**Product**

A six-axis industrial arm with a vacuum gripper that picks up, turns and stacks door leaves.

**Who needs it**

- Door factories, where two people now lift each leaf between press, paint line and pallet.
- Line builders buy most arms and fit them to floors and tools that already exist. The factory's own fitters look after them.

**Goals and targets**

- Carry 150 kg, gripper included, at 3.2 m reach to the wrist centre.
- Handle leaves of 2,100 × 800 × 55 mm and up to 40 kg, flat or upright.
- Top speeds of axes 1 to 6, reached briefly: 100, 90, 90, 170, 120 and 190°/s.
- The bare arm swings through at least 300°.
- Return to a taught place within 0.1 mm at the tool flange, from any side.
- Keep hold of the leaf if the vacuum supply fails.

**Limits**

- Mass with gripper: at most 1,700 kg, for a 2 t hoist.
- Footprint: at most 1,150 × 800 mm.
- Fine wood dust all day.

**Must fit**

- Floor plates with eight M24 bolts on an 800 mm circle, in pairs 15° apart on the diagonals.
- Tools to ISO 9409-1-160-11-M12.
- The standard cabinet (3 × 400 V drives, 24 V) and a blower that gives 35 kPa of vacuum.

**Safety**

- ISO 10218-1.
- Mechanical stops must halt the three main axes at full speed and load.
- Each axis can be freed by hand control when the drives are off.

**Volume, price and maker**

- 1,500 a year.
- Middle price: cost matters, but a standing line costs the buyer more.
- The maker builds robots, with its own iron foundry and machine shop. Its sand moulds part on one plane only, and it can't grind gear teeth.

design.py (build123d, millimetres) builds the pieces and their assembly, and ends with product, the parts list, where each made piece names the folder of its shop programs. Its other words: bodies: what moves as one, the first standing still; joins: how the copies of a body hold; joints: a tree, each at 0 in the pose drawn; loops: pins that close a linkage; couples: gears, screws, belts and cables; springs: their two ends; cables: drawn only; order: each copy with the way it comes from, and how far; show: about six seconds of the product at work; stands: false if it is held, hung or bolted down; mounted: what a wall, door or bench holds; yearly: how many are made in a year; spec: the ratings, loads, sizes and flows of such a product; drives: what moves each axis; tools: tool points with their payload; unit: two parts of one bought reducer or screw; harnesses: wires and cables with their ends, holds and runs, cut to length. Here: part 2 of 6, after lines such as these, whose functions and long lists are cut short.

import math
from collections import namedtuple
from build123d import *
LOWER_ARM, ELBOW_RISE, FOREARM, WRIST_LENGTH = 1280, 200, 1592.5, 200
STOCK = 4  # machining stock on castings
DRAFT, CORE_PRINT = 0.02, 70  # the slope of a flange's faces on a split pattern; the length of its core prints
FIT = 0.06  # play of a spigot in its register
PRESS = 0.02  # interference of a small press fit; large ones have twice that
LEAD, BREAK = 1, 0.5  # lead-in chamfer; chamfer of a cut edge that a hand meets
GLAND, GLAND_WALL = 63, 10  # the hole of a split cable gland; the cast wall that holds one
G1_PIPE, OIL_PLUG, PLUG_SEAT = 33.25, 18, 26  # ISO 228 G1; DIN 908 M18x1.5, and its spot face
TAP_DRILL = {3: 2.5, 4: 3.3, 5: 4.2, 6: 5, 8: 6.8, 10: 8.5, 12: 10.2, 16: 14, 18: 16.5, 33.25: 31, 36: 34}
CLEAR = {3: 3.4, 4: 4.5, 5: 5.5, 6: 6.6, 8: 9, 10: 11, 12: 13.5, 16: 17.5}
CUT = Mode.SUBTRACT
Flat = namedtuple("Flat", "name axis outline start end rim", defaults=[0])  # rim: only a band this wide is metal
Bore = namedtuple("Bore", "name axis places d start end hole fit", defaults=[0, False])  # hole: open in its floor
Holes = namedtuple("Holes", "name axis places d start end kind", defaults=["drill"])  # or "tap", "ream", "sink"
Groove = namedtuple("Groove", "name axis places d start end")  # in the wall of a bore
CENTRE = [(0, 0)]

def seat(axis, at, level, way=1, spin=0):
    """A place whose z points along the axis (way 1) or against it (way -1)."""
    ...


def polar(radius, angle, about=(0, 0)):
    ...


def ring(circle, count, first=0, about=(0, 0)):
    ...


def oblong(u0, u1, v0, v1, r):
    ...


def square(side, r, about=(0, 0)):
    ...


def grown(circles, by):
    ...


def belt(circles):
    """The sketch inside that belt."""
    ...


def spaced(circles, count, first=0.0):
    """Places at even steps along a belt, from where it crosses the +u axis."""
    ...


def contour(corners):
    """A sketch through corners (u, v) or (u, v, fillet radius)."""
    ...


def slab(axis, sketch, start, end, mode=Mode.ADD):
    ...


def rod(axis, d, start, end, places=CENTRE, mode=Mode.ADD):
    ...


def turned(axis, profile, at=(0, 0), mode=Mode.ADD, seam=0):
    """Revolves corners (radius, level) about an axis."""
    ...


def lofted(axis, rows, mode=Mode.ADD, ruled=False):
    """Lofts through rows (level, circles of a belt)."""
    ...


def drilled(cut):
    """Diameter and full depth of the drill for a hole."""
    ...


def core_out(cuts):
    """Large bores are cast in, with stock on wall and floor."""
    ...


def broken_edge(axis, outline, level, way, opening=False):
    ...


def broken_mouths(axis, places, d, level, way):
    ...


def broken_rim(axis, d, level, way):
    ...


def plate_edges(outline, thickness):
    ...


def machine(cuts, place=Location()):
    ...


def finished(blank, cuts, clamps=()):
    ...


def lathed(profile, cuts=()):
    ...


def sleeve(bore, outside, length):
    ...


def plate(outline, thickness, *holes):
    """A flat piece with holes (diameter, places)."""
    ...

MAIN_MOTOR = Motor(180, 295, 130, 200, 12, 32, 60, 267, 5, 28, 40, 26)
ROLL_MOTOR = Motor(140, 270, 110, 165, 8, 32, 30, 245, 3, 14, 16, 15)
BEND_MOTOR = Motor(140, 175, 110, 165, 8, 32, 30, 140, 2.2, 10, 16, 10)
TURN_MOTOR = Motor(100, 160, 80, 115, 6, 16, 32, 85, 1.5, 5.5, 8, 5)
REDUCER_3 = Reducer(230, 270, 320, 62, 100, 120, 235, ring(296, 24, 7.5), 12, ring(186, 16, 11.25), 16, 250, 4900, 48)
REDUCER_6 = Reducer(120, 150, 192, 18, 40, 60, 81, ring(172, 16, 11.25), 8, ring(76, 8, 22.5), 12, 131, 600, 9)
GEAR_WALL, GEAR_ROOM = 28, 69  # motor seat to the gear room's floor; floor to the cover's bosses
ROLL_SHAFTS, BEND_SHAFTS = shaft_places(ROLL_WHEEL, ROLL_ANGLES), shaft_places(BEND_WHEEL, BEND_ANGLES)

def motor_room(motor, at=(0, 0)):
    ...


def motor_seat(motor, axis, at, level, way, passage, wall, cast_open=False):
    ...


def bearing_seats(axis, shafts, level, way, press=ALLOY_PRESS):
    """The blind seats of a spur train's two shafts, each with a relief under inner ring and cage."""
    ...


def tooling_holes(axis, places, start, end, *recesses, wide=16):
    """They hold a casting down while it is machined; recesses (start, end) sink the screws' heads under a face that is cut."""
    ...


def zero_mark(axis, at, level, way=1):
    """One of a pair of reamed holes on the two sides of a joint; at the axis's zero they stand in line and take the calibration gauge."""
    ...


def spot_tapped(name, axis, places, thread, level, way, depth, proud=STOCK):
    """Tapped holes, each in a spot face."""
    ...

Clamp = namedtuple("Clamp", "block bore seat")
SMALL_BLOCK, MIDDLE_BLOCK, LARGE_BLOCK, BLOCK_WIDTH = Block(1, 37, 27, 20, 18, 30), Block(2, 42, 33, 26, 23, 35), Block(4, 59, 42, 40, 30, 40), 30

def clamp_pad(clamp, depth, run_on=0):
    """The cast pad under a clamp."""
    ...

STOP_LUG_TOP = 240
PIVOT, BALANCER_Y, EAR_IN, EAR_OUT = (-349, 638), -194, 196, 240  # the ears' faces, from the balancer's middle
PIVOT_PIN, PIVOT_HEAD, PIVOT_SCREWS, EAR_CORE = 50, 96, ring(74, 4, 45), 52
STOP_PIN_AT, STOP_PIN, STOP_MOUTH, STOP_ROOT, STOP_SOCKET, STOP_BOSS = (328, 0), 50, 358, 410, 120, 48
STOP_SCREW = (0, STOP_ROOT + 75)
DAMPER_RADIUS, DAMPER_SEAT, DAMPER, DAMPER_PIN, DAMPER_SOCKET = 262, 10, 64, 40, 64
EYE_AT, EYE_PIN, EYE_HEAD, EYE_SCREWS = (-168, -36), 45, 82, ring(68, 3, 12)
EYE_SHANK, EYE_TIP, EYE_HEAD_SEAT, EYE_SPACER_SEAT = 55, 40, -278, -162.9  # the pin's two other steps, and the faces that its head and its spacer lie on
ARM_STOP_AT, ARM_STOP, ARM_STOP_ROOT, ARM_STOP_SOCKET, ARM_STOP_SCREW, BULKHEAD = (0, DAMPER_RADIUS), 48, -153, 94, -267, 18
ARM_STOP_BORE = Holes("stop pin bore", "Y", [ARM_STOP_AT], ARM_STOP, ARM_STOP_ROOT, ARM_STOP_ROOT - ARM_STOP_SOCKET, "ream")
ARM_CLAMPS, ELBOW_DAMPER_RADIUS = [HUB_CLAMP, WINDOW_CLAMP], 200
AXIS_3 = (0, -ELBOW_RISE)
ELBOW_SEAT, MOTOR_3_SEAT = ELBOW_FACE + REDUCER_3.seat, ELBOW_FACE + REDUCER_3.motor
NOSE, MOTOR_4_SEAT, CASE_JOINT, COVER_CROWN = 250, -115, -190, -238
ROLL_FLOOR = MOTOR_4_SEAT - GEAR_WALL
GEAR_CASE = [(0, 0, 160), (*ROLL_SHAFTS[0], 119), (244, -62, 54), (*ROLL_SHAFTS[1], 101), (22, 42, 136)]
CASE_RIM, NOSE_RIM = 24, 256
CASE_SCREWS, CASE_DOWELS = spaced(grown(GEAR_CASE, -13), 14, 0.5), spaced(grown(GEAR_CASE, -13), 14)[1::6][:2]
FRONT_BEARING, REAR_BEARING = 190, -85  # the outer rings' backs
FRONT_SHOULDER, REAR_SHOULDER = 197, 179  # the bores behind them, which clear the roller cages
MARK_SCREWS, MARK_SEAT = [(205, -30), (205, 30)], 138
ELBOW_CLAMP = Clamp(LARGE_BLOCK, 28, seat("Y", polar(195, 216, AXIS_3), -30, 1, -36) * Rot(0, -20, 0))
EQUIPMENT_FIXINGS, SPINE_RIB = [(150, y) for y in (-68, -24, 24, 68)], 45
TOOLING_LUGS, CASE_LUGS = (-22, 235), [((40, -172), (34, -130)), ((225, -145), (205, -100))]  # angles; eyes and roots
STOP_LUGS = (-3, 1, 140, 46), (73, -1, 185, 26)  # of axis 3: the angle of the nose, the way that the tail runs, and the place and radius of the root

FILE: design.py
ELBOW_CUTS = [
    Flat("cover face", "X", grown(GEAR_CASE, 4), CASE_JOINT - STOCK, CASE_JOINT, 32),
    broken_edge("X", GEAR_CASE, CASE_JOINT, -1),
    Bore("rear bearing seat", "X", CENTRE, 190 - 2 * PRESS, ROLL_FLOOR, REAR_BEARING, 170, True),
    *bearing_seats("X", ROLL_SHAFTS, ROLL_FLOOR, -1, PRESS),
    Holes("cover screws", "X", CASE_SCREWS, 8, CASE_JOINT, CASE_JOINT + 18, "tap"),
    Holes("cover dowels", "X", CASE_DOWELS, 8, CASE_JOINT, CASE_JOINT + 12, "ream"),
    Bore("nose", "X", CENTRE, 272, NOSE + STOCK, NOSE, 205),
    broken_rim("X", NOSE_RIM, NOSE, 1),
    Bore("seal seat", "X", CENTRE, 220, NOSE, NOSE - 17, 200, True),
    Bore("front bearing seat", "X", CENTRE, 210 - 2 * PRESS, NOSE - 17, FRONT_BEARING, 185, True),
    *motor_seat(ROLL_MOTOR, "X", ROLL_SHAFTS[2], MOTOR_4_SEAT, 1, 40, GEAR_WALL),
    Bore("reducer 3 seat", "Y", [AXIS_3], 344, ELBOW_SEAT - STOCK - 8, ELBOW_SEAT, 258),
    Bore("reducer 3 register", "Y", [AXIS_3], REDUCER_3.case, ELBOW_SEAT, ELBOW_SEAT + 22, 245, True),
    Holes("reducer 3 screws", "Y", [(u, v - ELBOW_RISE) for u, v in REDUCER_3.case_holes], 12, ELBOW_SEAT, ELBOW_SEAT + 26, "tap"),
    *motor_seat(MAIN_MOTOR, "Y", AXIS_3, MOTOR_3_SEAT, 1, 70, 30),
    Holes("mark screws", "Z", MARK_SCREWS, 8, MARK_SEAT, MARK_SEAT - 16, "tap"),
    Holes("equipment fixings", "Z", EQUIPMENT_FIXINGS, 10, MARK_SEAT, MARK_SEAT - 16, "tap"),
    zero_mark("X", (ELBOW_SEAT + 12, AXIS_3[1]), -169, -1),
    zero_mark("Y", (NOSE - 12, 0), -129, -1),
    Holes("oil plug", "Z", [(0, -70)], OIL_PLUG, -ELBOW_RISE - 168, -ELBOW_RISE - 132, "tap"),
    *tooling_holes("X", [(y + side, z) for (y, z), _ in CASE_LUGS for side in (6, -6)], -180, -158),
    *tooling_holes("Y", [polar(188, a + side, AXIS_3) for a in TOOLING_LUGS for side in (2, -2)], -131, -92)]


def elbow_housing_casting():
    face = ELBOW_SEAT - STOCK
    with BuildPart() as housing:
        turned("X", [(0, -125), (154, -125), (134, -70, 120), (122, 130, 10), (131, 142, 8), (NOSE_RIM / 2, NOSE + STOCK), (0, NOSE + STOCK)], seam=-90)
        lofted("X", [(CASE_JOINT - STOCK, GEAR_CASE), (-128, grown(GEAR_CASE, -1)), (-116, grown(GEAR_CASE, -4)), (MOTOR_4_SEAT + STOCK, grown(GEAR_CASE, -9))], ruled=True)
        turned("Y", [(0, face), (168, face), (170, -92, 40), (136, MOTOR_3_SEAT + STOCK, 8), (0, MOTOR_3_SEAT + STOCK)], AXIS_3, seam=-90)
        lofted("Z", [(-285, oblong(40, 112, -85, -20, 24)), (-180, oblong(60, 178, -80, 5, 28)), (-85, oblong(60, 236, -66, 40, 34))])  # throat under the nose
        for angle, tail, root, spread in STOP_LUGS:
            rows = [(y, [(*polar(ELBOW_DAMPER_RADIUS, a, AXIS_3), r) for a in (angle, angle + tail * length)]) for y, length, r in ((-190, 7, 19), (-138, 14, 21), (-131, 16, 24), (-96, 16, 24))]
            lofted("Y", rows, ruled=True)
            slab("Y", belt([(*polar(ELBOW_DAMPER_RADIUS - 20, angle + tail * 8, AXIS_3), 40), (*polar(root - 20, angle + tail * 8, AXIS_3), spread + 20)]), -130, -97)
        for angle in TOOLING_LUGS:
            slab("Y", belt([(*polar(188, angle, AXIS_3), 16), (*polar(150, angle, AXIS_3), 24)]), -130, -108)
        for at, root in CASE_LUGS:
            slab("X", belt([(*at, 15), (*root, 24)]), -180, -160)
        clamp_pad(ELBOW_CLAMP, 20, 36)
        rod("Z", 36, -ELBOW_RISE - 168, -ELBOW_RISE - 120, [(0, -70)])
        slab("Z", belt(oblong(184, 226, -50, 50, 10)), 105, MARK_SEAT)
        slab("Z", belt([(*EQUIPMENT_FIXINGS[0], 14), (*EQUIPMENT_FIXINGS[-1], 14)]), 92, MARK_SEAT)
        for y in (SPINE_RIB, -SPINE_RIB):
            lofted("X", [(x, [(y, 100, 12), (y, z, 7)]) for x, z in ((-130, 143), (EQUIPMENT_FIXINGS[0][0], 126))])
        slab("X", belt(grown(motor_room(ROLL_MOTOR, ROLL_SHAFTS[2]), 1)), MOTOR_4_SEAT + STOCK, NOSE + 10, CUT)
        slab("Y", belt(grown(motor_room(MAIN_MOTOR, AXIS_3), 1)), MOTOR_3_SEAT + STOCK, 200, CUT)
        slab("X", belt(grown(GEAR_CASE, -CASE_RIM)), -200, ROLL_FLOOR, CUT)
        turned("X", [(0, -150), (REAR_SHOULDER / 2, -150), (REAR_SHOULDER / 2, 95, 20), (106, 120, 10), (106, 165, 8), (FRONT_SHOULDER / 2, 175), (FRONT_SHOULDER / 2, 260), (0, 260)], mode=CUT)
        lofted("X", [(-76, oblong(-112, 104, -93, 113, 96)), (125, oblong(-107, 104, -93, 105, 96))], CUT)
        lofted("Y", [(-150, square(250, 123, AXIS_3)), (-104, square(248, 122, AXIS_3)), (-88, oblong(-122, 144, -346, -82, 124)), (-29, oblong(-114, 130, -333, -110, 104))], CUT, True)
        relief = Rot(50, 0, 0) * contour([(-150, 104), (-108, 105, 8), (-116, 133, 8), (-150, 134)])  # round the rear bearing
        revolve(relief, Axis.X, 260, mode=CUT)
        core_out(ELBOW_CUTS)
    return housing.part


def make_elbow_housing():
    return finished(elbow_housing_casting(), ELBOW_CUTS, [ELBOW_CLAMP])


COVER_GRIP = 15  # metal under the heads of the gear covers' screws
CASE_EDGE, CASE_RECESS, CHEEK_EDGE, CHEEK_RECESS = 22, 15, 34, 14  # each one's rounded shoulder, and its recesses for those heads
ROLL_ROOF = ROLL_FLOOR - GEAR_ROOM
ROLL_PLUGS, CABLE_CAP_SCREWS, CABLE_CAP_TURN = [(112, 110), (225, -60)], ring(240, 4, 10), -35
COVER_CLAMP_AT = polar(158, CABLE_CAP_TURN)
COVER_CLAMP = Clamp(MIDDLE_BLOCK, 18, seat("X", COVER_CLAMP_AT, COVER_CROWN, -1, 180 - CABLE_CAP_TURN))
CASE_JACKS = spaced(grown(GEAR_CASE, -13), 14)[4::8]  # two of a gear cover's own screws lift it off its dowels and sealant here
ELBOW_COVER_CUTS = [
    Flat("joint face", "X", grown(GEAR_CASE, 4), CASE_JOINT + STOCK, CASE_JOINT, 32),
    broken_edge("X", GEAR_CASE, CASE_JOINT, 1),
    *bearing_seats("X", ROLL_SHAFTS, ROLL_ROOF, 1),
    Holes("dowels", "X", CASE_DOWELS, 8, CASE_JOINT, CASE_JOINT - 10, "ream"),
    Bore("seal seat", "X", CENTRE, 110, COVER_CROWN, COVER_CROWN + 15, 85, True),
    Holes("cap screws", "X", CABLE_CAP_SCREWS, 6, COVER_CROWN, COVER_CROWN + 9, "tap"),
    Bore("screw head recess", "X", CASE_SCREWS + CASE_JACKS, CASE_RECESS, ROLL_ROOF - 28, CASE_JOINT - COVER_GRIP),
    *spot_tapped("oil plug", "X", ROLL_PLUGS, OIL_PLUG, ROLL_ROOF - 22, -1, 26),
    broken_mouths("X", ROLL_PLUGS, PLUG_SEAT, COVER_CROWN, -1),
    Holes("jacking threads", "X", CASE_JACKS, 8, CASE_JOINT, CASE_JOINT - COVER_GRIP - 3, "tap"),
    Holes("screw holes", "X", CASE_SCREWS, CLEAR[8], CASE_JOINT, CASE_JOINT - COVER_GRIP - 1)]


def dished(axis, outline, joint, crown, edge):
    """A cover's outside: a drafted wall from the joint's stock, rounded over to the crown."""
    way = 1 if crown > joint else -1
    rows = [(joint - way * STOCK, outline)]
    rows += [(crown - way * edge * (1 - math.sin(math.radians(a))), grown(outline, -1 - edge * (1 - math.cos(math.radians(a))))) for a in (5, 25, 45, 65, 90)]
    lofted(axis, rows[:2])
    lofted(axis, rows[1:])


def cover_room(axis, outline, joint, crown, edge, bosses):
    """A cover's inside, less its bosses (place, radius, level of the top)."""
    way = 1 if crown > joint else -1
    with BuildPart(mode=Mode.PRIVATE) as room:
        rows = [(joint - way * (STOCK + 1), 7), (crown - way * (edge - 4), 9), (crown - way * (0.3 * edge + 4), 9 + 0.3 * edge), (crown - way * 7, edge + 2)]
        lofted(axis, [(level, grown(outline, -inset)) for level, inset in rows], ruled=True)
        for at, r, top in bosses:
            turned(axis, [(0, top), (r, top), (r + 0.04 * abs(crown - top), crown), (0, crown)], at, CUT)
    return room.part


def cover_pockets(axis, outline, edge, shafts, screws, jacks, recess, joint, roof, crown):
    """A gear cover's bearing seats and screw holes are cast in undersize. The recesses for its screw heads are cast to size, and open to the shoulder before their lips run thin."""
    rim, floor, lip, r = belt(outline).outer_wire(), joint - COVER_GRIP - 2, crown + 0.7 * edge, recess / 2
    with BuildPart(mode=Mode.PRIVATE) as pockets:
        for at, wide, depth in ((shafts[0], 27, 13), (shafts[1], 20, 10)):
            turned(axis, [(0, roof), (wide, roof), (wide - 1, roof - depth, 3), (0, roof - depth)], at)
        for at in screws + jacks:
            pin = [(0, joint + STOCK), (3, joint + STOCK), (3.45, floor)] if at in screws else [(0, floor)]
            turned(axis, [*pin, (r + 0.1, floor, 2), (r + 0.4, lip - 1), (0, lip - 1)], at)
            out = rim.closest_points(at)[0]
            lofted(axis, [(level, [(*at, r + draft), (out.X, out.Y, r + draft)]) for level, draft in ((lip, 0.6), (crown - 1, 1.1))], ruled=True)
    add(pockets.part, mode=CUT)


def elbow_cover_casting():
    with BuildPart() as cover:
        dished("X", GEAR_CASE, CASE_JOINT, COVER_CROWN, CASE_EDGE)
        bosses = [*((at, 10, CASE_JOINT + 10) for at in CASE_SCREWS + CASE_DOWELS + CASE_JACKS), (ROLL_SHAFTS[0], 40, ROLL_ROOF), (ROLL_SHAFTS[1], 32, ROLL_ROOF), *((at, 18, ROLL_ROOF) for at in ROLL_PLUGS),
                  *((at, r, COVER_CROWN + 19) for at, r in [((0, 0), 62), (COVER_CLAMP_AT, 25), *((at, 8) for at in CABLE_CAP_SCREWS)])]
        add(cover_room("X", GEAR_CASE, CASE_JOINT, COVER_CROWN, CASE_EDGE, bosses), mode=CUT)
        turned("X", [(0, ROLL_ROOF), (49, ROLL_ROOF), (48, COVER_CROWN), (0, COVER_CROWN)], mode=CUT)
        cover_pockets("X", GEAR_CASE, CASE_EDGE, ROLL_SHAFTS, CASE_SCREWS, CASE_JACKS, CASE_RECESS, CASE_JOINT, ROLL_ROOF, COVER_CROWN)
    return cover.part


def make_elbow_cover():
    return finished(elbow_cover_casting(), ELBOW_COVER_CUTS, [COVER_CLAMP])


# The cap over the harness's turn into the forearm, with x toward the harness's way in
CABLE_CAP_OUTSIDE = [(128, 0), (127.9, 3), (113, 3, 3), (86, 24, 20), (80, 57, 6), (0, 57)]
CABLE_CAP_INSIDE = [(112, 0, 3), (83.2, 22.4, 23), (77.5, 54, 3), (0, 54)]
CABLE_CAP_CUTS = [Holes("screws", "Z", ring(240, 4, 45), CLEAR[6], 3, -2)]


def cable_cap_notch():
    """It is open to the rim, so that the cap goes on over the laid harness."""
    return slab("X", belt([(0, 31, 18), (0, -2, 22)]), 60, 135, Mode.PRIVATE)


def cable_cap_moulding():
    with BuildPart() as cap:
        turned("Z", CABLE_CAP_OUTSIDE + CABLE_CAP_INSIDE[::-1], seam=180)
        add(cable_cap_notch(), mode=CUT)
    return cap.part


def make_cable_cap():
    return finished(cable_cap_moulding(), CABLE_CAP_CUTS)


# ---------------------------------------------------------------- Forearm
TUBE_TAIL, TUBE_END, EXTENSION_END, FLANGE_THICK = ROLL_FLOOR - 9, 700, 1110, 22
TUBE_FLANGE, WRIST_FLANGE, SPIGOT = 226, 202, 140
TUBE_FLANGE_SCREWS, WRIST_SCREWS, ROLL_WHEEL_SCREWS = ring(200, 12, 15), ring(176, 12), ring(110, 12)
NUT_THREAD, TAIL, TAIL_PLAY, WEAR_SLEEVE, SHOULDER_FILLET = 135, 130, 0.02, 185, 2
TUBE_DOWEL, WRIST_DOWEL = polar(100, -90), polar(88, -75)  # they clock the two flanges
# The turned outside from the tail to the collar
TUBE_JOURNALS = [(TAIL / 2 - 1, TUBE_TAIL), ((TAIL - TAIL_PLAY) / 2, TUBE_TAIL + 1), ((TAIL - TAIL_PLAY) / 2, -143), (NUT_THREAD / 2, -140.5), (NUT_THREAD / 2, -109), (69, -109), (70 + PRESS, -108), (70 + PRESS, -80),
                 (71, -79), (71, 184), (75 + PRESS, 188), (75 + PRESS, FRONT_BEARING + 38, SHOULDER_FILLET), (91, FRONT_BEARING + 38), (WEAR_SLEEVE / 2 + PRESS, FRONT_BEARING + 42), (WEAR_SLEEVE / 2 + PRESS, NOSE + 3)]
TUBE_CUTS = [Holes("wheel screws", "X", ROLL_WHEEL_SCREWS, 10, TUBE_TAIL, TUBE_TAIL + 25, "tap"),
             Holes("flange screws", "X", TUBE_FLANGE_SCREWS, 12, TUBE_END, TUBE_END - 36, "tap"),
             Holes("flange dowel", "X", [TUBE_DOWEL], 8, TUBE_END, TUBE_END - 12, "ream"),
             zero_mark("Y", (NOSE + 12, 0), -118, -1), zero_mark("Z", (NOSE + 14, 0), 118)]


def register(level, way):
    """The turned recess for a forearm spigot, from its mouth to the cored bore."""
    return [(SPIGOT / 2 + LEAD, level), (SPIGOT / 2, level - way * LEAD), (SPIGOT / 2, level - way * 7), (52, level - way * 7)]


def core_print(r, level, way):
    """The end of a round core that stands out of its casting."""
    return [(r, level + way * CORE_PRINT), (0, level + way * (CORE_PRINT + r / 3))][::way]


def drafted(*faces):
    """Leans the faces (level, way, inner radius) of a pattern's flanges back from its parting."""
    for level, way, inner in faces:
        ridge, back, front = level - way * 0.1, level - way * DRAFT * 200, level + way * 0.5
        with BuildPart(mode=Mode.PRIVATE) as wedge:
            slab("Z", contour([(ridge, 0), (back, 200), (front, 200), (front, -200), (back, -200)]), -200, 200)
            if inner:
                rod("X", 2 * inner + 1, level - 10, level + 10, mode=CUT)
        add(wedge.part, mode=CUT)


def cored(pattern, core):
    with BuildPart() as casting:
        add(pattern)
        add(core, mode=CUT)
    return casting.part


def forearm_tube_pattern():
    tail, end = TUBE_TAIL - STOCK, TUBE_END + STOCK
    with BuildPart() as pattern:
        turned("X", [(0, tail), (74, tail), (75, 178), (79, 184), (79, 224), (99, 224), (99, NOSE - 1), (118, NOSE - 1), (118, 272, 8), (103, 292, 40), (95, 440, 400),
                     (87, 620, 100), (90, 668, 12), (TUBE_FLANGE / 2, 674, 4), (TUBE_FLANGE / 2, end), (0, end)], seam=-70)
        drafted((tail, -1, 0), (224, -1, 79), (NOSE - 1, -1, 99), (end, 1, 0))
    return pattern.part


def forearm_tube_core():
    """It stays narrow until it is under the collar: the front journal and its shoulder carry the whole forearm, on an 18 mm wall."""
    # The wall stays thick past the hand holes, so that the collar feeds what lies beyond them
    with BuildPart() as core:
        turned("X", [*core_print(43, TUBE_TAIL, -1), (43, -124, 12), (60, -108, 12), (61, 130, 100), (57, 170, 100), (57, 244, 30), (85, 298, 25), (79, 450, 100), (82, 495, 100), (76, 640, 40), (60, 676, 10),
                     *core_print(60, TUBE_END, 1)], seam=-70)
        lofted("Y", [(y, [(345, 16, r), (440, 16, r)]) for y, r in ((-116, 34), (0, 38), (116, 34))], ruled=True)  # hand holes
    return core.part


def make_forearm_tube():
    with BuildPart() as tube:
        add(cored(forearm_tube_pattern(), forearm_tube_core()))
        turned("X", [(0, TUBE_TAIL - 10), (0, TUBE_TAIL), *TUBE_JOURNALS, (130, NOSE + 3), (130, TUBE_TAIL - 10)], mode=CUT)
        turned("X", [(52, TUBE_END + 10), (130, TUBE_END + 10), (130, TUBE_END), *register(TUBE_END, 1)], mode=CUT)
        machine([broken_rim("X", TUBE_FLANGE, TUBE_END, 1), *TUBE_CUTS])
    return tube.part


def spigot(level, way):
    """A turned forearm spigot and its flange face, from the tip outward."""
    return [(SPIGOT / 2 - LEAD, level + way * 6), (SPIGOT / 2 - FIT / 2, level + way * 5), (SPIGOT / 2 - FIT / 2, level), (120, level)]


ENTRY_WALL, ENTRY_FACE, ENTRY_SCREWS = 17, EXTENSION_END + 6, ring(90, 4, 45)  # the end wall, whose cable entry shuts the wrist off from the hand holes
EXTENSION_CUTS = [Holes("cable entry screws", "X", ENTRY_SCREWS, 6, ENTRY_FACE, ENTRY_FACE - 10, "tap"),
                  Holes("rear flange", "X", TUBE_FLANGE_SCREWS, CLEAR[12], TUBE_END, TUBE_END + FLANGE_THICK + 1),
                  Holes("front flange", "X", WRIST_SCREWS, CLEAR[12], EXTENSION_END, EXTENSION_END - FLANGE_THICK - 1),
                  Holes("rear dowel", "X", [TUBE_DOWEL], 8, TUBE_END, TUBE_END + 10, "ream"),
                  Holes("front dowel", "X", [WRIST_DOWEL], 8, EXTENSION_END, EXTENSION_END - 10, "ream")]
SCREW_LANDS = [(TUBE_END + FLANGE_THICK, 1, 87.8), (EXTENSION_END - FLANGE_THICK, -1, 76.8)]  # level, way, inner radius
LAND_ROOT, LAND_RUN_OUT = 1.5, 8  # each land ends in a chamfer, and runs out into the tube's taper
HOSE_HOLDERS = [(TUBE_END + FLANGE_THICK / 2, 150, TUBE_FLANGE / 2), (EXTENSION_END - FLANGE_THICK / 2, 135, WRIST_FLANGE / 2)]  # level, angle, radius


def extension_pattern():
    rear, front = TUBE_END + FLANGE_THICK + 3, EXTENSION_END - FLANGE_THICK - 3
    with BuildPart() as pattern:
        turned("X", [(0, TUBE_END - 10), (75, TUBE_END - 10), (75, TUBE_END - STOCK), (TUBE_FLANGE / 2, TUBE_END - STOCK), (TUBE_FLANGE / 2, rear), (88, rear),
                     (80, 890, 600), (71, 1020, 150), (77, front), (WRIST_FLANGE / 2, front), (WRIST_FLANGE / 2, EXTENSION_END + STOCK), (75, EXTENSION_END + STOCK),
                     (75, EXTENSION_END + 10), (0, EXTENSION_END + 10)])
        drafted((TUBE_END - 10, -1, 0), (TUBE_END - STOCK, -1, 75), (rear, 1, 88), (front, -1, 77), (EXTENSION_END + STOCK, 1, 75), (EXTENSION_END + 10, 1, 0))
    return pattern.part


def extension_core():
    # The wall thickens from the waist toward both flanges, so that it freezes toward their risers
    with BuildPart() as core:
        turned("X", [*core_print(59, TUBE_END, -1), (59, 712, 20), (72, 736, 20), (67, 890, 600), (59, 1020, 150), (59, ENTRY_FACE - ENTRY_WALL, 10),
                     (GLAND / 2, ENTRY_FACE - ENTRY_WALL, 4), *core_print(GLAND / 2, EXTENSION_END, 1)])
    return core.part


def make_forearm_extension():
    with BuildPart() as extension:
        add(cored(extension_pattern(), extension_core()))
        for level, way in ((TUBE_END, -1), (EXTENSION_END, 1)):
            turned("X", [(0, level + way * 20), (0, level + way * 6), *spigot(level, way), (120, level + way * 20)], mode=CUT)
        for level, way, r in SCREW_LANDS:
            turned("X", [(r, level + way * LAND_ROOT), (r + LAND_ROOT, level), (120, level), (120, level + way * LAND_RUN_OUT), (r, level + way * LAND_RUN_OUT)], mode=CUT)
        for level, _, r in HOSE_HOLDERS:
            for way in (1, -1):  # both edges of each flange are broken
                face = level + way * FLANGE_THICK / 2
                turned("X", [(r - 2 * BREAK, face + way * BREAK), (r + BREAK, face + way * BREAK), (r + BREAK, face - way * 2 * BREAK)], mode=CUT)
        machine(EXTENSION_CUTS)
        for level, angle, r in HOSE_HOLDERS:
            with Locations(Rot(angle - 90, 0, 0) * Pos(level, 0, r)):
                Hole(4, 16)
                Hole(TAP_DRILL[8] / 2, 20)
    return extension.part


# ---------------------------------------------------------------- Wrist, about the wrist centre
WRIST_ROOT = EXTENSION_END - FOREARM
FORK, FORK_BOSS, TILT_SIDE = 103, 88, 85  # half widths
MOTOR_5_SEAT, GEAR_JOINT, CABLE_JOINT, FORK_BEARING = -100, -172, 150, 105
BEND_FLOOR = MOTOR_5_SEAT - GEAR_WALL
BEND_ROOF = BEND_FLOOR - GEAR_ROOM
GEAR_CHEEK = [(0, 0, 140), (-90, 0, 141), (-240, 0, 118), (-372, 0, 86), (-240, 0, 118), (-90, 0, 141)]
CABLE_CHEEK = [(0, 0, 112), (-362, 48, 58), (-362, -48, 58)]
GEAR_CHEEK_SCREWS, CHEEK_DOWELS = spaced(grown(GEAR_CHEEK, -13), 26, 0.5), spaced(grown(GEAR_CHEEK, -13), 26)[3::14]
CHEEK_TOOLING = [spaced(grown(GEAR_CHEEK, -13), 26)[k] for k in (0, 2, 6, 20, 24)]  # open to the oil, so each takes a cup plug
CABLE_CHEEK_SCREWS = spaced(grown(CABLE_CHEEK, -11), 8, 0.5)
CHEEK_JACKS = spaced(grown(GEAR_CHEEK, -13), 26)[4::12]
CABLE_ROOM = grown(CABLE_CHEEK, -19)
WRIST_BAR, WRIST_BAR_SEAT = (-366, 86), -112  # the harness's tails are tied within reach of the cable cover
CHEEK_CLAMP = Clamp(SMALL_BLOCK, 12, seat("Y", (-98, -56), 140))
THROAT, THROAT_TOOLING = -172, [(y, z) for y in (-42, -14, 14, 42) for z in (-28, 28)]  # each hole takes a plug
# The tilt housing turns in two deep-groove ball bearings, which don't turn the gears' radial force into a thrust on the fork's cheeks
Ball = namedtuple("Ball", "name bore outside width ball corner grams")
FORK_BALL = Ball("61920", 100, 140, 20, 12, 1.1, 830)
FORK_SHOULDER, FORK_SEAL = 130, 12  # the bore behind each outer ring clears the cage, and its seal stands 5 back from the ring
OUTER_SEAL, OUTER_SEAL_SEAT = 150, 132  # the cable side's bearing runs in grease between two seals


def fork_cuts(side, mouth):
    return [Bore("bearing seat", "Y", CENTRE, 140 - 4 * PRESS, mouth, side * FORK_BEARING, 110, True),
            Bore("seal seat", "Y", CENTRE, FORK_SHOULDER, side * FORK_BEARING, side * (FORK_BOSS - 1), FORK_SHOULDER, True)]

WRIST_CUTS = [
    Flat("gear cover face", "Y", grown(GEAR_CHEEK, 4), GEAR_JOINT - STOCK, GEAR_JOINT, 32),
    broken_edge("Y", GEAR_CHEEK, GEAR_JOINT, -1),
    *fork_cuts(-1, BEND_FLOOR),
    *bearing_seats("Y", BEND_SHAFTS, BEND_FLOOR, -1),
    Holes("gear cover screws", "Y", GEAR_CHEEK_SCREWS, 8, GEAR_JOINT, GEAR_JOINT + 18, "tap"),
    Holes("gear cover dowels", "Y", CHEEK_DOWELS, 8, GEAR_JOINT, GEAR_JOINT + 12, "ream"),
    Flat("cable cover face", "Y", grown(CABLE_CHEEK, 4), CABLE_JOINT + STOCK, CABLE_JOINT, 28),
    broken_edge("Y", CABLE_CHEEK, CABLE_JOINT, 1),
    Bore("outer seal seat", "Y", CENTRE, OUTER_SEAL, OUTER_SEAL_SEAT + FORK_SEAL + LEAD, OUTER_SEAL_SEAT, 130, True),
    *fork_cuts(1, OUTER_SEAL_SEAT),
    *motor_seat(BEND_MOTOR, "Y", BEND_SHAFTS[2], MOTOR_5_SEAT, 1, 40, GEAR_WALL),
    Holes("cable cover screws", "Y", CABLE_CHEEK_SCREWS, 6, CABLE_JOINT, CABLE_JOINT - 16, "tap"),
    Bore("flange face", "X", CENTRE, 216, WRIST_ROOT - STOCK, WRIST_ROOT, 118),
    broken_edge("X", square(WRIST_FLANGE + BREAK, 98), WRIST_ROOT, -1),
    Bore("flange register", "X", CENTRE, SPIGOT, WRIST_ROOT, WRIST_ROOT + 7, 118, True),
    Holes("flange screws", "X", WRIST_SCREWS, 12, WRIST_ROOT, WRIST_ROOT + 26, "tap"),
    Holes("flange dowel", "X", [WRIST_DOWEL], 8, WRIST_ROOT, WRIST_ROOT + 12, "ream"),
    Holes("tie bar", "Z", [WRIST_BAR], 10, WRIST_BAR_SEAT, WRIST_BAR_SEAT + 28, "ream"),
    zero_mark("Z", (0, FORK + 14), 112),
    *tooling_holes("Y", CHEEK_TOOLING, GEAR_JOINT - STOCK, 2 - FORK, (GEAR_JOINT - STOCK, GEAR_JOINT + 8)),
    *tooling_holes("X", THROAT_TOOLING, -189, THROAT + 4)]


def wrist_housing_casting():
    with BuildPart() as wrist:
        lofted("X", [(WRIST_ROOT - STOCK, square(WRIST_FLANGE, 99)), (-450, oblong(-112, 112, -102, 102, 90)), (-400, oblong(-136, 134, -107, 107, 68)),
                     (-320, oblong(-142, 140, -115, 115, 54)), (-230, oblong(-142, 140, -116, 116, 48)), (-150, oblong(-136, 132, -104, 104, 44))])
        throat = [(-100, 150), (-278, 150), (-222, 80, 60), (THROAT, 42, 40), (THROAT, -42, 40), (-222, -80, 60), (-278, -150), (-100, -150)]
        slab("Y", contour(throat), -FORK, FORK, CUT)
        lofted("Y", [(GEAR_JOINT - STOCK, GEAR_CHEEK), (-FORK - 6, GEAR_CHEEK), (-FORK, grown(GEAR_CHEEK, -5))], ruled=True)
        lofted("Y", [(FORK, grown(CABLE_CHEEK, -5)), (FORK + 6, CABLE_CHEEK), (CABLE_JOINT + STOCK, CABLE_CHEEK)], ruled=True)
        slab("Y", belt(grown(GEAR_CHEEK, -CASE_RIM)), -190, BEND_FLOOR, CUT)
        slab("Y", belt([(0, 0, 111), (-150, 0, 100)]), BEND_FLOOR, -FORK - 11, CUT)  # the floor is thin between its bosses
        for at, d in zip(BEND_SHAFTS, (92, 68)):
            rod("Y", d, BEND_FLOOR, -FORK - 8, [at])
        slab("Y", belt(CABLE_ROOM), FORK + 14, 170, CUT)
        for side, mouth in ((1, OUTER_SEAL_SEAT + FORK_SEAL + LEAD), (-1, BEND_FLOOR)):
            turned("Y", [(0, side * FORK_BOSS), (72, side * FORK_BOSS), (84, side * (FORK + 2)), (83, mouth), (0, mouth)])
        slab("Y", belt(grown(motor_room(BEND_MOTOR, BEND_SHAFTS[2]), 4)), MOTOR_5_SEAT + STOCK, 140, CUT)
        lofted("X", [(WRIST_ROOT - 10, square(124, 60)), (-456, oblong(-66, 74, -66, 66, 60)), (-410, oblong(-90, 112, -96, 96, 58)), (-330, oblong(-92, 114, -104, 104, 36)),
                     (-262, oblong(-92, 114, -104, 104, 34)), (-226, oblong(-91, 114, -66, 66, 30)), (-188, oblong(-91, 114, -36, 36, 20))], CUT, True)
        slab("Y", belt(oblong(-250, -186, -36, 36, 20)), -90, 140, CUT)
        rod("Z", 26, WRIST_BAR_SEAT, WRIST_BAR_SEAT + 26, [WRIST_BAR])
        clamp_pad(CHEEK_CLAMP, 26)
        core_out(WRIST_CUTS)
    return wrist.part


def make_wrist_housing():
    return finished(wrist_housing_casting(), WRIST_CUTS, [CHEEK_CLAMP])


BEND_CROWN, BEND_PLUGS, COVER_FIXINGS = BEND_ROOF - 24, [(-195, 48), (-335, -25)], [(-90, 42), (-90, -42)]
WRIST_COVER_CUTS = [
    Flat("joint face", "Y", grown(GEAR_CHEEK, 4), GEAR_JOINT + STOCK, GEAR_JOINT, 32),
    broken_edge("Y", GEAR_CHEEK, GEAR_JOINT, 1),
    *bearing_seats("Y", BEND_SHAFTS, BEND_ROOF, 1),
    Holes("dowels", "Y", CHEEK_DOWELS, 8, GEAR_JOINT, GEAR_JOINT - 10, "ream"),
    Bore("screw head recess", "Y", GEAR_CHEEK_SCREWS + CHEEK_JACKS, CHEEK_RECESS, BEND_CROWN, GEAR_JOINT - COVER_GRIP),
    *spot_tapped("oil plug", "Y", BEND_PLUGS, OIL_PLUG, BEND_CROWN + 5, -1, 23, 5),
    broken_mouths("Y", BEND_PLUGS, PLUG_SEAT, BEND_CROWN, -1),
    Holes("dress pack fixings", "Y", COVER_FIXINGS, 8, BEND_CROWN, BEND_CROWN + 12, "tap"),
    Holes("jacking threads", "Y", CHEEK_JACKS, 8, GEAR_JOINT, GEAR_JOINT - COVER_GRIP - 3, "tap"),
    Holes("screw holes", "Y", GEAR_CHEEK_SCREWS, CLEAR[8], GEAR_JOINT, GEAR_JOINT - COVER_GRIP - 1)]


def wrist_gear_cover_casting():
    with BuildPart() as cover:
        dished("Y", GEAR_CHEEK, GEAR_JOINT, BEND_CROWN, CHEEK_EDGE)
        turned("Y", [(0, BEND_CROWN + 4), (70, BEND_CROWN + 4), (66, BEND_CROWN - 9, 2), (60, BEND_CROWN - 9), (58, BEND_CROWN - 7), (54, BEND_CROWN - 7), (52, BEND_CROWN - 9), (0, BEND_CROWN - 9)])
        for x, r in ((-268, 40), (-140, 34)):
            turned("Y", [(0, BEND_CROWN + 4), (r, BEND_CROWN + 4), (r - 9, BEND_CROWN - 3, 4), (0, BEND_CROWN - 3)], (x, 0))
        bosses = [*((at, 10, GEAR_JOINT + 10) for at in GEAR_CHEEK_SCREWS + CHEEK_DOWELS + CHEEK_JACKS), (BEND_SHAFTS[0], 40, BEND_ROOF), (BEND_SHAFTS[1], 32, BEND_ROOF), *((at, 18, BEND_ROOF) for at in BEND_PLUGS),
                  *((at, 10, BEND_ROOF) for at in COVER_FIXINGS)]
        add(cover_room("Y", GEAR_CHEEK, GEAR_JOINT, BEND_CROWN, CHEEK_EDGE, bosses), mode=CUT)
        turned("Y", [(0, BEND_CROWN + 8), (62, BEND_CROWN + 8), (56, BEND_CROWN - 2, 4), (0, BEND_CROWN - 2)], mode=CUT)
        cover_pockets("Y", GEAR_CHEEK, CHEEK_EDGE, BEND_SHAFTS, GEAR_CHEEK_SCREWS, CHEEK_JACKS, CHEEK_RECESS, GEAR_JOINT, BEND_ROOF, BEND_CROWN)
    return cover.part


def make_wrist_gear_cover():
    return finished(wrist_gear_cover_casting(), WRIST_COVER_CUTS)


CABLE_CROWN, CABLE_COVER_GRIP = 208, 20
CABLE_COVER_CUTS = [Flat("joint face", "Y", grown(CABLE_CHEEK, 4), CABLE_JOINT - STOCK, CABLE_JOINT, 30),
                    broken_edge("Y", CABLE_CHEEK, CABLE_JOINT, -1),
                    Bore("screw head recess", "Y", CABLE_CHEEK_SCREWS, 11, CABLE_CROWN, CABLE_JOINT + CABLE_COVER_GRIP),
                    Holes("screw holes", "Y", CABLE_CHEEK_SCREWS, CLEAR[6], CABLE_JOINT, CABLE_JOINT + CABLE_COVER_GRIP + 1)]


def wrist_cable_cover_casting():
    with BuildPart() as cover:
        dished("Y", CABLE_CHEEK, CABLE_JOINT, CABLE_CROWN, 28)
        add(cover_room("Y", CABLE_CHEEK, CABLE_JOINT, CABLE_CROWN, 28, [(at, 8, CABLE_JOINT - 10) for at in CABLE_CHEEK_SCREWS]), mode=CUT)
    return cover.part


def make_wrist_cable_cover():
    return finished(wrist_cable_cover_casting(), CABLE_COVER_CUTS)


TOOL_FLANGE_THICK, TILT_RIM = 34, 194
OUTPUT_6 = WRIST_LENGTH - TOOL_FLANGE_THICK
TILT_NOSE, MOTOR_6_SEAT, TILT_BACK = OUTPUT_6 - REDUCER_6.seat, OUTPUT_6 - REDUCER_6.motor, -82
JOURNAL, JOURNAL_SEAT, JOURNAL_SCREWS = 100, TILT_SIDE - 8, ring(72, 10, 18)
TILT_LID, TILT_LID_SCREWS, TILT_ROOM = square(144, 30), ring(164, 4, 45), grown(motor_room(TURN_MOTOR), 3)
TILT_CUTS = [
    Bore("reducer seat", "X", CENTRE, 204, TILT_NOSE + STOCK, TILT_NOSE, 138),
    broken_rim("X", TILT_RIM, TILT_NOSE, 1),
    Bore("reducer register", "X", CENTRE, REDUCER_6.case, TILT_NOSE, TILT_NOSE - 23, fit=True),
    Holes("reducer screws", "X", REDUCER_6.case_holes, 8, TILT_NOSE, TILT_NOSE - 16, "tap"),
    Flat("lid face", "X", grown(TILT_LID, 6), TILT_BACK - STOCK, TILT_BACK, 34),
    Holes("lid screws", "X", TILT_LID_SCREWS, 6, TILT_BACK, TILT_BACK + 15, "tap"),
    *motor_seat(TURN_MOTOR, "X", (0, 0), MOTOR_6_SEAT, -1, 40, 22),
    *[cut for s in (1, -1) for cut in (Bore("journal face", "Y", CENTRE, 132, s * (TILT_SIDE + STOCK), s * TILT_SIDE),
                                       Bore("journal register", "Y", CENTRE, JOURNAL, s * TILT_SIDE, s * JOURNAL_SEAT, fit=True),
                                       Holes("journal screws", "Y", JOURNAL_SCREWS, 12, s * JOURNAL_SEAT, s * 55, "tap"))],
    Bore("cable way", "Y", CENTRE, 44, JOURNAL_SEAT, 58),
    zero_mark("Z", (0, 30), 85),
    zero_mark("Z", (TILT_NOSE - 9, 0), 97),
    *tooling_holes("X", ring(181, 2), TILT_NOSE + STOCK, 84)]


def tilt_housing_casting():
    with BuildPart() as tilt:
        lofted("X", [(TILT_BACK - STOCK, grown(TILT_LID, 1)), (0, oblong(-78, 78, -84, 84, 44)), (60, oblong(-80, 80, -88, 88, 56)), (104, square(180, 84))])
        turned("X", [(0, 80), (78, 80), (TILT_RIM / 2, 102, 12), (TILT_RIM / 2, TILT_NOSE + STOCK), (0, TILT_NOSE + STOCK)])
        turned("Y", [(0, -TILT_SIDE - STOCK), (61, -TILT_SIDE - STOCK), (70, -60), (70, 60), (61, TILT_SIDE + STOCK), (0, TILT_SIDE + STOCK)])
        slab("X", belt(TILT_ROOM), TILT_BACK - 10, MOTOR_6_SEAT - STOCK, CUT)
        core_out(TILT_CUTS)
    return tilt.part


def make_tilt_housing():
    return finished(tilt_housing_casting(), TILT_CUTS)


# The hood over motor 6, from its joint face
HOOD, HOOD_HEIGHT, HOOD_FLANGE, HOOD_WALL = square(136, 48), 64, 8, 6
TILT_LID_CUTS = [Flat("joint face", "Z", grown(TILT_LID, 4), -STOCK, 0, 30), Holes("screw holes", "Z", TILT_LID_SCREWS, CLEAR[6], 0, HOOD_FLANGE + 1)]


def tilt_lid_casting():
    with BuildPart() as lid:
        lofted("Z", [(-STOCK, TILT_LID), (HOOD_FLANGE, grown(TILT_LID, -0.5))])
        for wall, mode in ((0, Mode.ADD), (HOOD_WALL, CUT)):
            with BuildPart(mode=mode) as dome:
                lofted("Z", [(-STOCK, grown(HOOD, -wall)), (HOOD_HEIGHT - wall, grown(HOOD, -wall - 2))])
                fillet(dome.edges().group_by(Axis.Z)[-1], 16 - wall)
    return lid.part


def make_tilt_lid():
    return finished(tilt_lid_casting(), TILT_LID_CUTS)


# ---------------------------------------------------------------- Balancer, about its pivot with x along the rod
CAN_RADIUS, CAN_WALL, CAN_REAR, CAN_FRONT, SPRING_SEAT = 170, 8, -148, 380, 340
CAN_SCREWS, GUIDE_SCREWS, CAP_SCREWS = ring(356, 10), ring(128, 6), ring(160, 4, 45)
CAN_BOSS, CAN_STOCK, GUIDE_SPIGOT, ROD = EAR_IN - 2, 6, 100, 60
# Together 138 N/mm: 22 kN upright, 30 kN and 4.1 kN m at 42 degrees, 47 kN and 7.9 kN m at full lean, with 620 MPa in the wire (720 inside the coil).
# They are hot coiled with closed and ground ends, shot peened and preset; none is solid above 228, so their coils stay open when the arm's stop pin has yielded.
# Each stands on a step of its own, round a pilot of the piston and in a recess of the housing, 7 from its neighbour, which is wound the other way
Spring = namedtuple("Spring", "wire outside coils free hand step")
SPRING_STEP, SPRING_PLAY = 12, 1.5
SPRINGS = OUTER_SPRING, MIDDLE_SPRING, INNER_SPRING = Spring(30, 314, 5.5, 615, "right", -SPRING_STEP), Spring(24, 240, 7.5, 610, "left", 0), Spring(19, 178, 10, 600, "right", SPRING_STEP)
CAN_CUTS = [Bore("rear face", "X", CENTRE, 390, CAN_REAR - CAN_STOCK, CAN_REAR, 310),
            Bore("front face", "X", CENTRE, 170, CAN_FRONT + STOCK, CAN_FRONT, 88),
            Bore("guide register", "X", CENTRE, GUIDE_SPIGOT, CAN_FRONT, SPRING_SEAT + SPRING_STEP - 2, GUIDE_SPIGOT, True),
            Holes("guide screws", "X", GUIDE_SCREWS, 8, CAN_FRONT, CAN_FRONT - 19, "tap"),
            *tooling_holes("X", ring(132, 6, 30), CAN_FRONT + STOCK, SPRING_SEAT + SPRING_STEP - 2),
            *[Bore("bush seat", "Y", CENTRE, PIVOT_PIN + 10 - 2 * PRESS, s * CAN_BOSS, s * (CAN_BOSS - 28), fit=True) for s in (1, -1)],
            Holes("plate screws", "X", CAN_SCREWS, 10, CAN_REAR - CAN_STOCK, CAN_REAR + 30, "tap")]


def balancer_housing_pattern():
    with BuildPart() as can:
        turned("X", [(0, CAN_REAR - CAN_STOCK), (190, CAN_REAR - CAN_STOCK), (190, -124, 6), (CAN_RADIUS, -120, 2), (CAN_RADIUS, 349, 20), (136, 354, 3), (130, 364, 8), (108, 368, 3), (102, 375, 6),
                     (82, 378), (80, CAN_FRONT + STOCK), (0, CAN_FRONT + STOCK)], seam=-70)
        for side in (1, -1):
            lofted("Y", [(side * 140, [(0, 0, 62), (-95, 0, 24)]), (side * CAN_BOSS, [(0, 0, 52), (-95, 0, 16)])])
        lofted("Y", [(y, grown([(110, 186, 18), (110, 150, 36)], -abs(y) / 16)) for y in (-8, 0, 8)], ruled=True)  # lifting eye
        turned("Y", [(0, -10), (10, -10), (9.5, 0), (10, 10), (0, 10)], (110, 186), CUT)
        drafted((CAN_REAR - CAN_STOCK, -1, 0), (CAN_FRONT + STOCK, 1, 0))
    return can.part


def balancer_housing_core():
    inside, neck = CAN_RADIUS - CAN_WALL, GUIDE_SPIGOT / 2 - STOCK
    steps = [(spring.outside / 2 + SPRING_PLAY, SPRING_SEAT + spring.step - back) for spring in SPRINGS for back in (SPRING_STEP, 0)]
    with BuildPart() as core:
        turned("X", [*core_print(inside, CAN_REAR, -1), (inside, SPRING_SEAT - 3 * SPRING_STEP), *steps, (neck, SPRING_SEAT + SPRING_STEP), *core_print(neck, CAN_FRONT, 1)], seam=-70)
    return core.part


def make_balancer_housing():
    return finished(cored(balancer_housing_pattern(), balancer_housing_core()), CAN_CUTS)


# The balancer's inside
PISTON_FACE, EYE_END, EYE_HALF, ROD_THREAD = -622, -100, 28, 36  # from the eye's middle
PISTON_SCREWS = ring(36, 4, 45)
PISTON_TOP, PISTON_BACK = 2 * SPRING_STEP, -27
PISTON_CUTS = [Bore("rod register", "Z", CENTRE, ROD + FIT, PISTON_TOP, 2, fit=True),
               Holes("screws", "Z", PISTON_SCREWS, CLEAR[12], PISTON_TOP, PISTON_BACK - 2),
               Bore("screw seat", "Z", CENTRE, 64, PISTON_BACK, -22),
               *tooling_holes("Z", ring(110, 4), PISTON_TOP, PISTON_BACK - 2)]


def piston_casting():
    rim, steps = OUTER_SPRING.outside / 2, []
    for spring in SPRINGS:
        pilot = spring.outside / 2 - spring.wire - SPRING_PLAY
        steps += [(pilot + 0.5, spring.step), (pilot, spring.step + SPRING_STEP, 2)]
    return lathed([(0, PISTON_BACK), (70, PISTON_BACK, 30), (rim - 0.5, PISTON_BACK + 4, 3), (rim, OUTER_SPRING.step), *steps, (0, PISTON_TOP)])


def make_balancer_piston():
    return finished(piston_casting(), PISTON_CUTS)


def make_spring(spring):
    return sleeve(spring.outside - 2 * spring.wire, spring.outside, SPRING_LENGTH)


ROD_LENGTH = EYE_END - PISTON_FACE - 2
ROD_PROFILE = [(0, 0), (ROD / 2 - 1, 0), (ROD / 2, 1), (ROD / 2, ROD_LENGTH - 3), (ROD / 2 - 1.5, ROD_LENGTH), (16, ROD_LENGTH), (16, ROD_LENGTH + 5), (ROD_THREAD / 2, ROD_LENGTH + 5),
               (ROD_THREAD / 2, ROD_LENGTH + 36), (16, ROD_LENGTH + 38), (0, ROD_LENGTH + 38)]
ROD_CUTS = [Holes("piston screws", "Z", PISTON_SCREWS, 12, 0, 25, "tap")]


def make_balancer_rod():
    return lathed(ROD_PROFILE, ROD_CUTS)


EYE_BEARING, EYE_BEARING_WIDTH = 85, 28  # sealed spherical roller bearing BS2-2209: it bears 98 kN at rest
# Its outer ring lies between a shoulder and a circlip DIN 472, its inner ring between the pin's step and a spacer, which backs it while the pin is pressed in.
CIRCLIP, CIRCLIP_GROOVE, EYE_ABUTMENT, EYE_SPACER = 3, 88.5, 52, 17
EYE_OUTLINE = [(0, 0, 56), (EYE_END + 8, 19, 12), (EYE_END + 8, -19, 12)]
EYE_CUTS = [Bore("bearing seat", "Y", CENTRE, EYE_BEARING - 2 * PRESS, -EYE_HALF, EYE_BEARING_WIDTH / 2, fit=True),
            Bore("seal relief", "Y", CENTRE, EYE_BEARING - 7, EYE_BEARING_WIDTH / 2, EYE_BEARING_WIDTH / 2 + 3),
            Bore("spacer passage", "Y", CENTRE, EYE_ABUTMENT + 3, EYE_BEARING_WIDTH / 2 + 3, EYE_HALF + 0.5),
            Groove("circlip groove", "Y", CENTRE, CIRCLIP_GROOVE, -EYE_BEARING_WIDTH / 2 - CIRCLIP - 0.15, -EYE_BEARING_WIDTH / 2),
            Bore("end face", "X", CENTRE, 90, EYE_END - STOCK, EYE_END),
            Holes("rod thread", "X", CENTRE, ROD_THREAD, EYE_END, EYE_END + 42, "tap")]


def rod_eye_forging():
    with BuildPart() as eye:
        lofted("Y", [(-EYE_HALF, grown(EYE_OUTLINE, -3)), (0, EYE_OUTLINE), (EYE_HALF, grown(EYE_OUTLINE, -3))], ruled=True)
        fillet(eye.edges().group_by(Axis.Y)[0] + eye.edges().group_by(Axis.Y)[-1], 3)
    return eye.part


def make_rod_eye():
    return finished(rod_eye_forging(), EYE_CUTS)


GUIDE_FLANGE, GUIDE_BUSH, WIPER = 14, 100, 8
GUIDE_OUTSIDE = [(46, -48), (46, -42), (GUIDE_SPIGOT / 2 - FIT / 2, -38), (GUIDE_SPIGOT / 2 - FIT / 2, 0), (80, 0)]
GUIDE_INSIDE = [(41, GUIDE_FLANGE), (40, GUIDE_FLANGE - 1), (40, GUIDE_FLANGE - WIPER), (36, GUIDE_FLANGE - WIPER), (35 - PRESS, GUIDE_FLANGE - WIPER - 1),
                (35 - PRESS, GUIDE_FLANGE - WIPER - GUIDE_BUSH), (31, GUIDE_FLANGE - WIPER - GUIDE_BUSH)]
GUIDE_CUTS = [Holes("screws", "Z", GUIDE_SCREWS, CLEAR[8], GUIDE_FLANGE, -1)]


def rod_guide_casting():
    return lathed([(32, -170), (40, -170, 3), (45, -46), (53, -38), (54, -3), (76, -3), (75, GUIDE_FLANGE + 3), (32, GUIDE_FLANGE + 3)])


def make_rod_guide():
    with BuildPart() as guide:
        add(rod_guide_casting())
        turned("Z", [*GUIDE_OUTSIDE, (80, -48)], mode=CUT)
        turned("Z", [(31, 20), (80, 20), (80, GUIDE_FLANGE), *GUIDE_INSIDE], mode=CUT)
        machine(GUIDE_CUTS)
    return guide.part


REAR_PLATE, CAP_SHEET = 10, 1.5
REAR_PLATE_OUTLINE = [(*at, 30) for at in ring(333, len(CAN_SCREWS))]
REAR_PLATE_CUTS = plate_edges(REAR_PLATE_OUTLINE, REAR_PLATE)
CAP_PROFILE = [(0, 0), (42, 0), (68, 16), (92, 16)]  # its inside
CAP_CUTS = [Holes("screws", "Z", CAP_SCREWS, CLEAR[6], 16, 12)]


def rear_plate_blank():
    return plate(belt(REAR_PLATE_OUTLINE), REAR_PLATE, (120, CENTRE), (CLEAR[10], CAN_SCREWS), (6, CAP_SCREWS))


def make_balancer_rear_plate():
    return finished(rear_plate_blank(), REAR_PLATE_CUTS)


def make_balancer_cap():
    lean = CAP_SHEET * math.tan(math.atan2(16, 26) / 2)
    outside = [(92, 16 - CAP_SHEET), (68 + lean, 16 - CAP_SHEET), (42 + lean, -CAP_SHEET), (0, -CAP_SHEET)]
    return lathed(CAP_PROFILE + outside, CAP_CUTS)


PIVOT_PIN_PROFILE = [(0, -59), (23, -59), (PIVOT_PIN / 2 - FIT / 2, -56), (PIVOT_PIN / 2 - FIT / 2, -33.7), (29, -33.7), (30 - FIT / 2, -32.7), (30 - FIT / 2, 0),
                     (PIVOT_HEAD / 2, 0), (PIVOT_HEAD / 2, 11), (PIVOT_HEAD / 2 - 1, 12), (0, 12)]
EYE_MIDDLE = EYE_HEAD_SEAT - BALANCER_Y  # the bearing's middle, along the pin
EYE_STEP, EYE_SEAT = EYE_MIDDLE + EYE_BEARING_WIDTH / 2, (EYE_PIN + PRESS) / 2  # it is tight in the bearing alone, and slides in both cheeks
EYE_PIN_PROFILE = [(0, -142), (18, -142), ((EYE_TIP - FIT / 2) / 2, -138), ((EYE_TIP - FIT / 2) / 2, -113), (EYE_SEAT, -107),
                   (EYE_SEAT, EYE_MIDDLE - 3), (EYE_SEAT - 0.5, EYE_MIDDLE - 3), (EYE_SEAT - 0.5, EYE_MIDDLE + 3), (EYE_SEAT, EYE_MIDDLE + 3),  # grease groove
                   (EYE_SEAT, EYE_STEP), (EYE_ABUTMENT / 2, EYE_STEP), ((EYE_SHANK - FIT / 2) / 2, EYE_STEP + 4), ((EYE_SHANK - FIT / 2) / 2, 0),
                   (EYE_HEAD / 2, 0), (EYE_HEAD / 2, 11), (EYE_HEAD / 2 - 1, 12), (0, 12)]
EYE_SPACER_PROFILE = [(EYE_PIN / 2 + 0.6, 0), (EYE_ABUTMENT / 2, 0), (EYE_ABUTMENT / 2, EYE_SPACER), (EYE_PIN / 2 + 0.6, EYE_SPACER), (EYE_PIN / 2 + 0.1, EYE_SPACER - 0.5), (EYE_PIN / 2 + 0.1, 0.5)]
PIN_GRIP = 5.5


def sunk_screws(places, size, top, floor, bottom):
    return [Bore("counterbores", "Z", places, {6: 11, 10: 18, 12: 20}[size], top, floor), Holes("screw holes", "Z", places, CLEAR[size], floor, bottom - 1)]


def grease_way(level):
    """From the nipple in a pin's head to the middle of its bearing; the nipple's thread also takes the puller."""
    return [Holes("nipple thread", "Z", CENTRE, 12, 12, -8, "tap"), Holes("grease way", "Z", CENTRE, 6, -11, level - 4), Holes("grease way", "Y", [(0, level)], 3, 25, 0)]


PIVOT_PIN_CUTS, EYE_PIN_CUTS = ([*sunk_screws(places, 6, 12, PIN_GRIP, 0), *grease_way(level)] for places, level in ((PIVOT_SCREWS, -46), (EYE_SCREWS, EYE_MIDDLE)))


def make_pivot_pin():
    return lathed(PIVOT_PIN_PROFILE, PIVOT_PIN_CUTS)


def make_eye_pin():
    return lathed(EYE_PIN_PROFILE, EYE_PIN_CUTS)


def make_eye_spacer():
    return lathed(EYE_SPACER_PROFILE)


# ---------------------------------------------------------------- Turned pieces of the arm
def yielding_taper(d, lever, length):
    """A stop pin from its tip to its root. It is equally strong all along against a blow at that lever, so it bends in an even arc."""
    stations = [(round(d / 2 * (1 - share) ** (1 / 3), 1), -share * lever) for share in (0.75, 0.65, 0.5, 0.25)]
    return [(0, -length), (stations[0][0] - 2, -length), (stations[0][0], 2 - length), *stations, ((d - FIT) / 2, 0)]


def seat_cone(bore, *radii):
    """The corners of a pin's end that lie on the cone under its reamed bore."""
    d, depth = drilled(bore)
    return [(r, depth + (d / 2 - r) * math.tan(math.radians(31))) for r in radii]


# The pins' steel comes quenched and tempered to 750 MPa, and stays elastic at a drive's peak torque. A run-in at full speed and reach with 150 kg bends one
# with 10% of strain at its skin, and it is then renewed: axis 1's takes 5.7 kJ over 58 mm at 112 kN, axis 2's 4.2 kJ, with the arm's fall, over 37 mm at 130 kN.
STOP_TIP, STOP_BUFFER, ARM_STOP_TIP = 208, 72, 2
STOP_SHANK, STOP_GROOVE, STOP_NECK = (STOP_PIN - FIT) / 2, 23, STOP_SCREW[1] - STOP_ROOT  # the set screw stands in a groove, deep in the socket
STOP_PIN_PROFILE = [*yielding_taper(STOP_PIN, STOP_ROOT - STOP_LUG_TOP, STOP_ROOT - STOP_TIP), (STOP_SHANK, STOP_NECK - 5), (STOP_GROOVE, STOP_NECK - 5), (STOP_GROOVE, STOP_NECK + 5),
                    (STOP_SHANK, STOP_NECK + 5), (STOP_SHANK, STOP_SOCKET - 2), (STOP_GROOVE, STOP_SOCKET), (0, STOP_SOCKET)]
ARM_STOP_CONE = seat_cone(ARM_STOP_BORE, 22, 12)  # a screw draws it onto its bore's cone
ARM_STOP_END = ARM_STOP_CONE[1][1]
ARM_STOP_PROFILE = [*yielding_taper(ARM_STOP, 130, ARM_STOP_TIP - ARM_STOP_ROOT), ((ARM_STOP - FIT) / 2, ARM_STOP_SOCKET - 1), *ARM_STOP_CONE, (0, ARM_STOP_END)]
ARM_STOP_CUTS = [Holes("screw", "Z", CENTRE, 12, ARM_STOP_END, ARM_STOP_END - 22, "tap")]
DAMPER_SHANK, DAMPER_COLLAR, DAMPER_FLOOR, DAMPER_HEIGHT = DAMPER_PIN / 2 - FIT / 2, 3, 33, 36
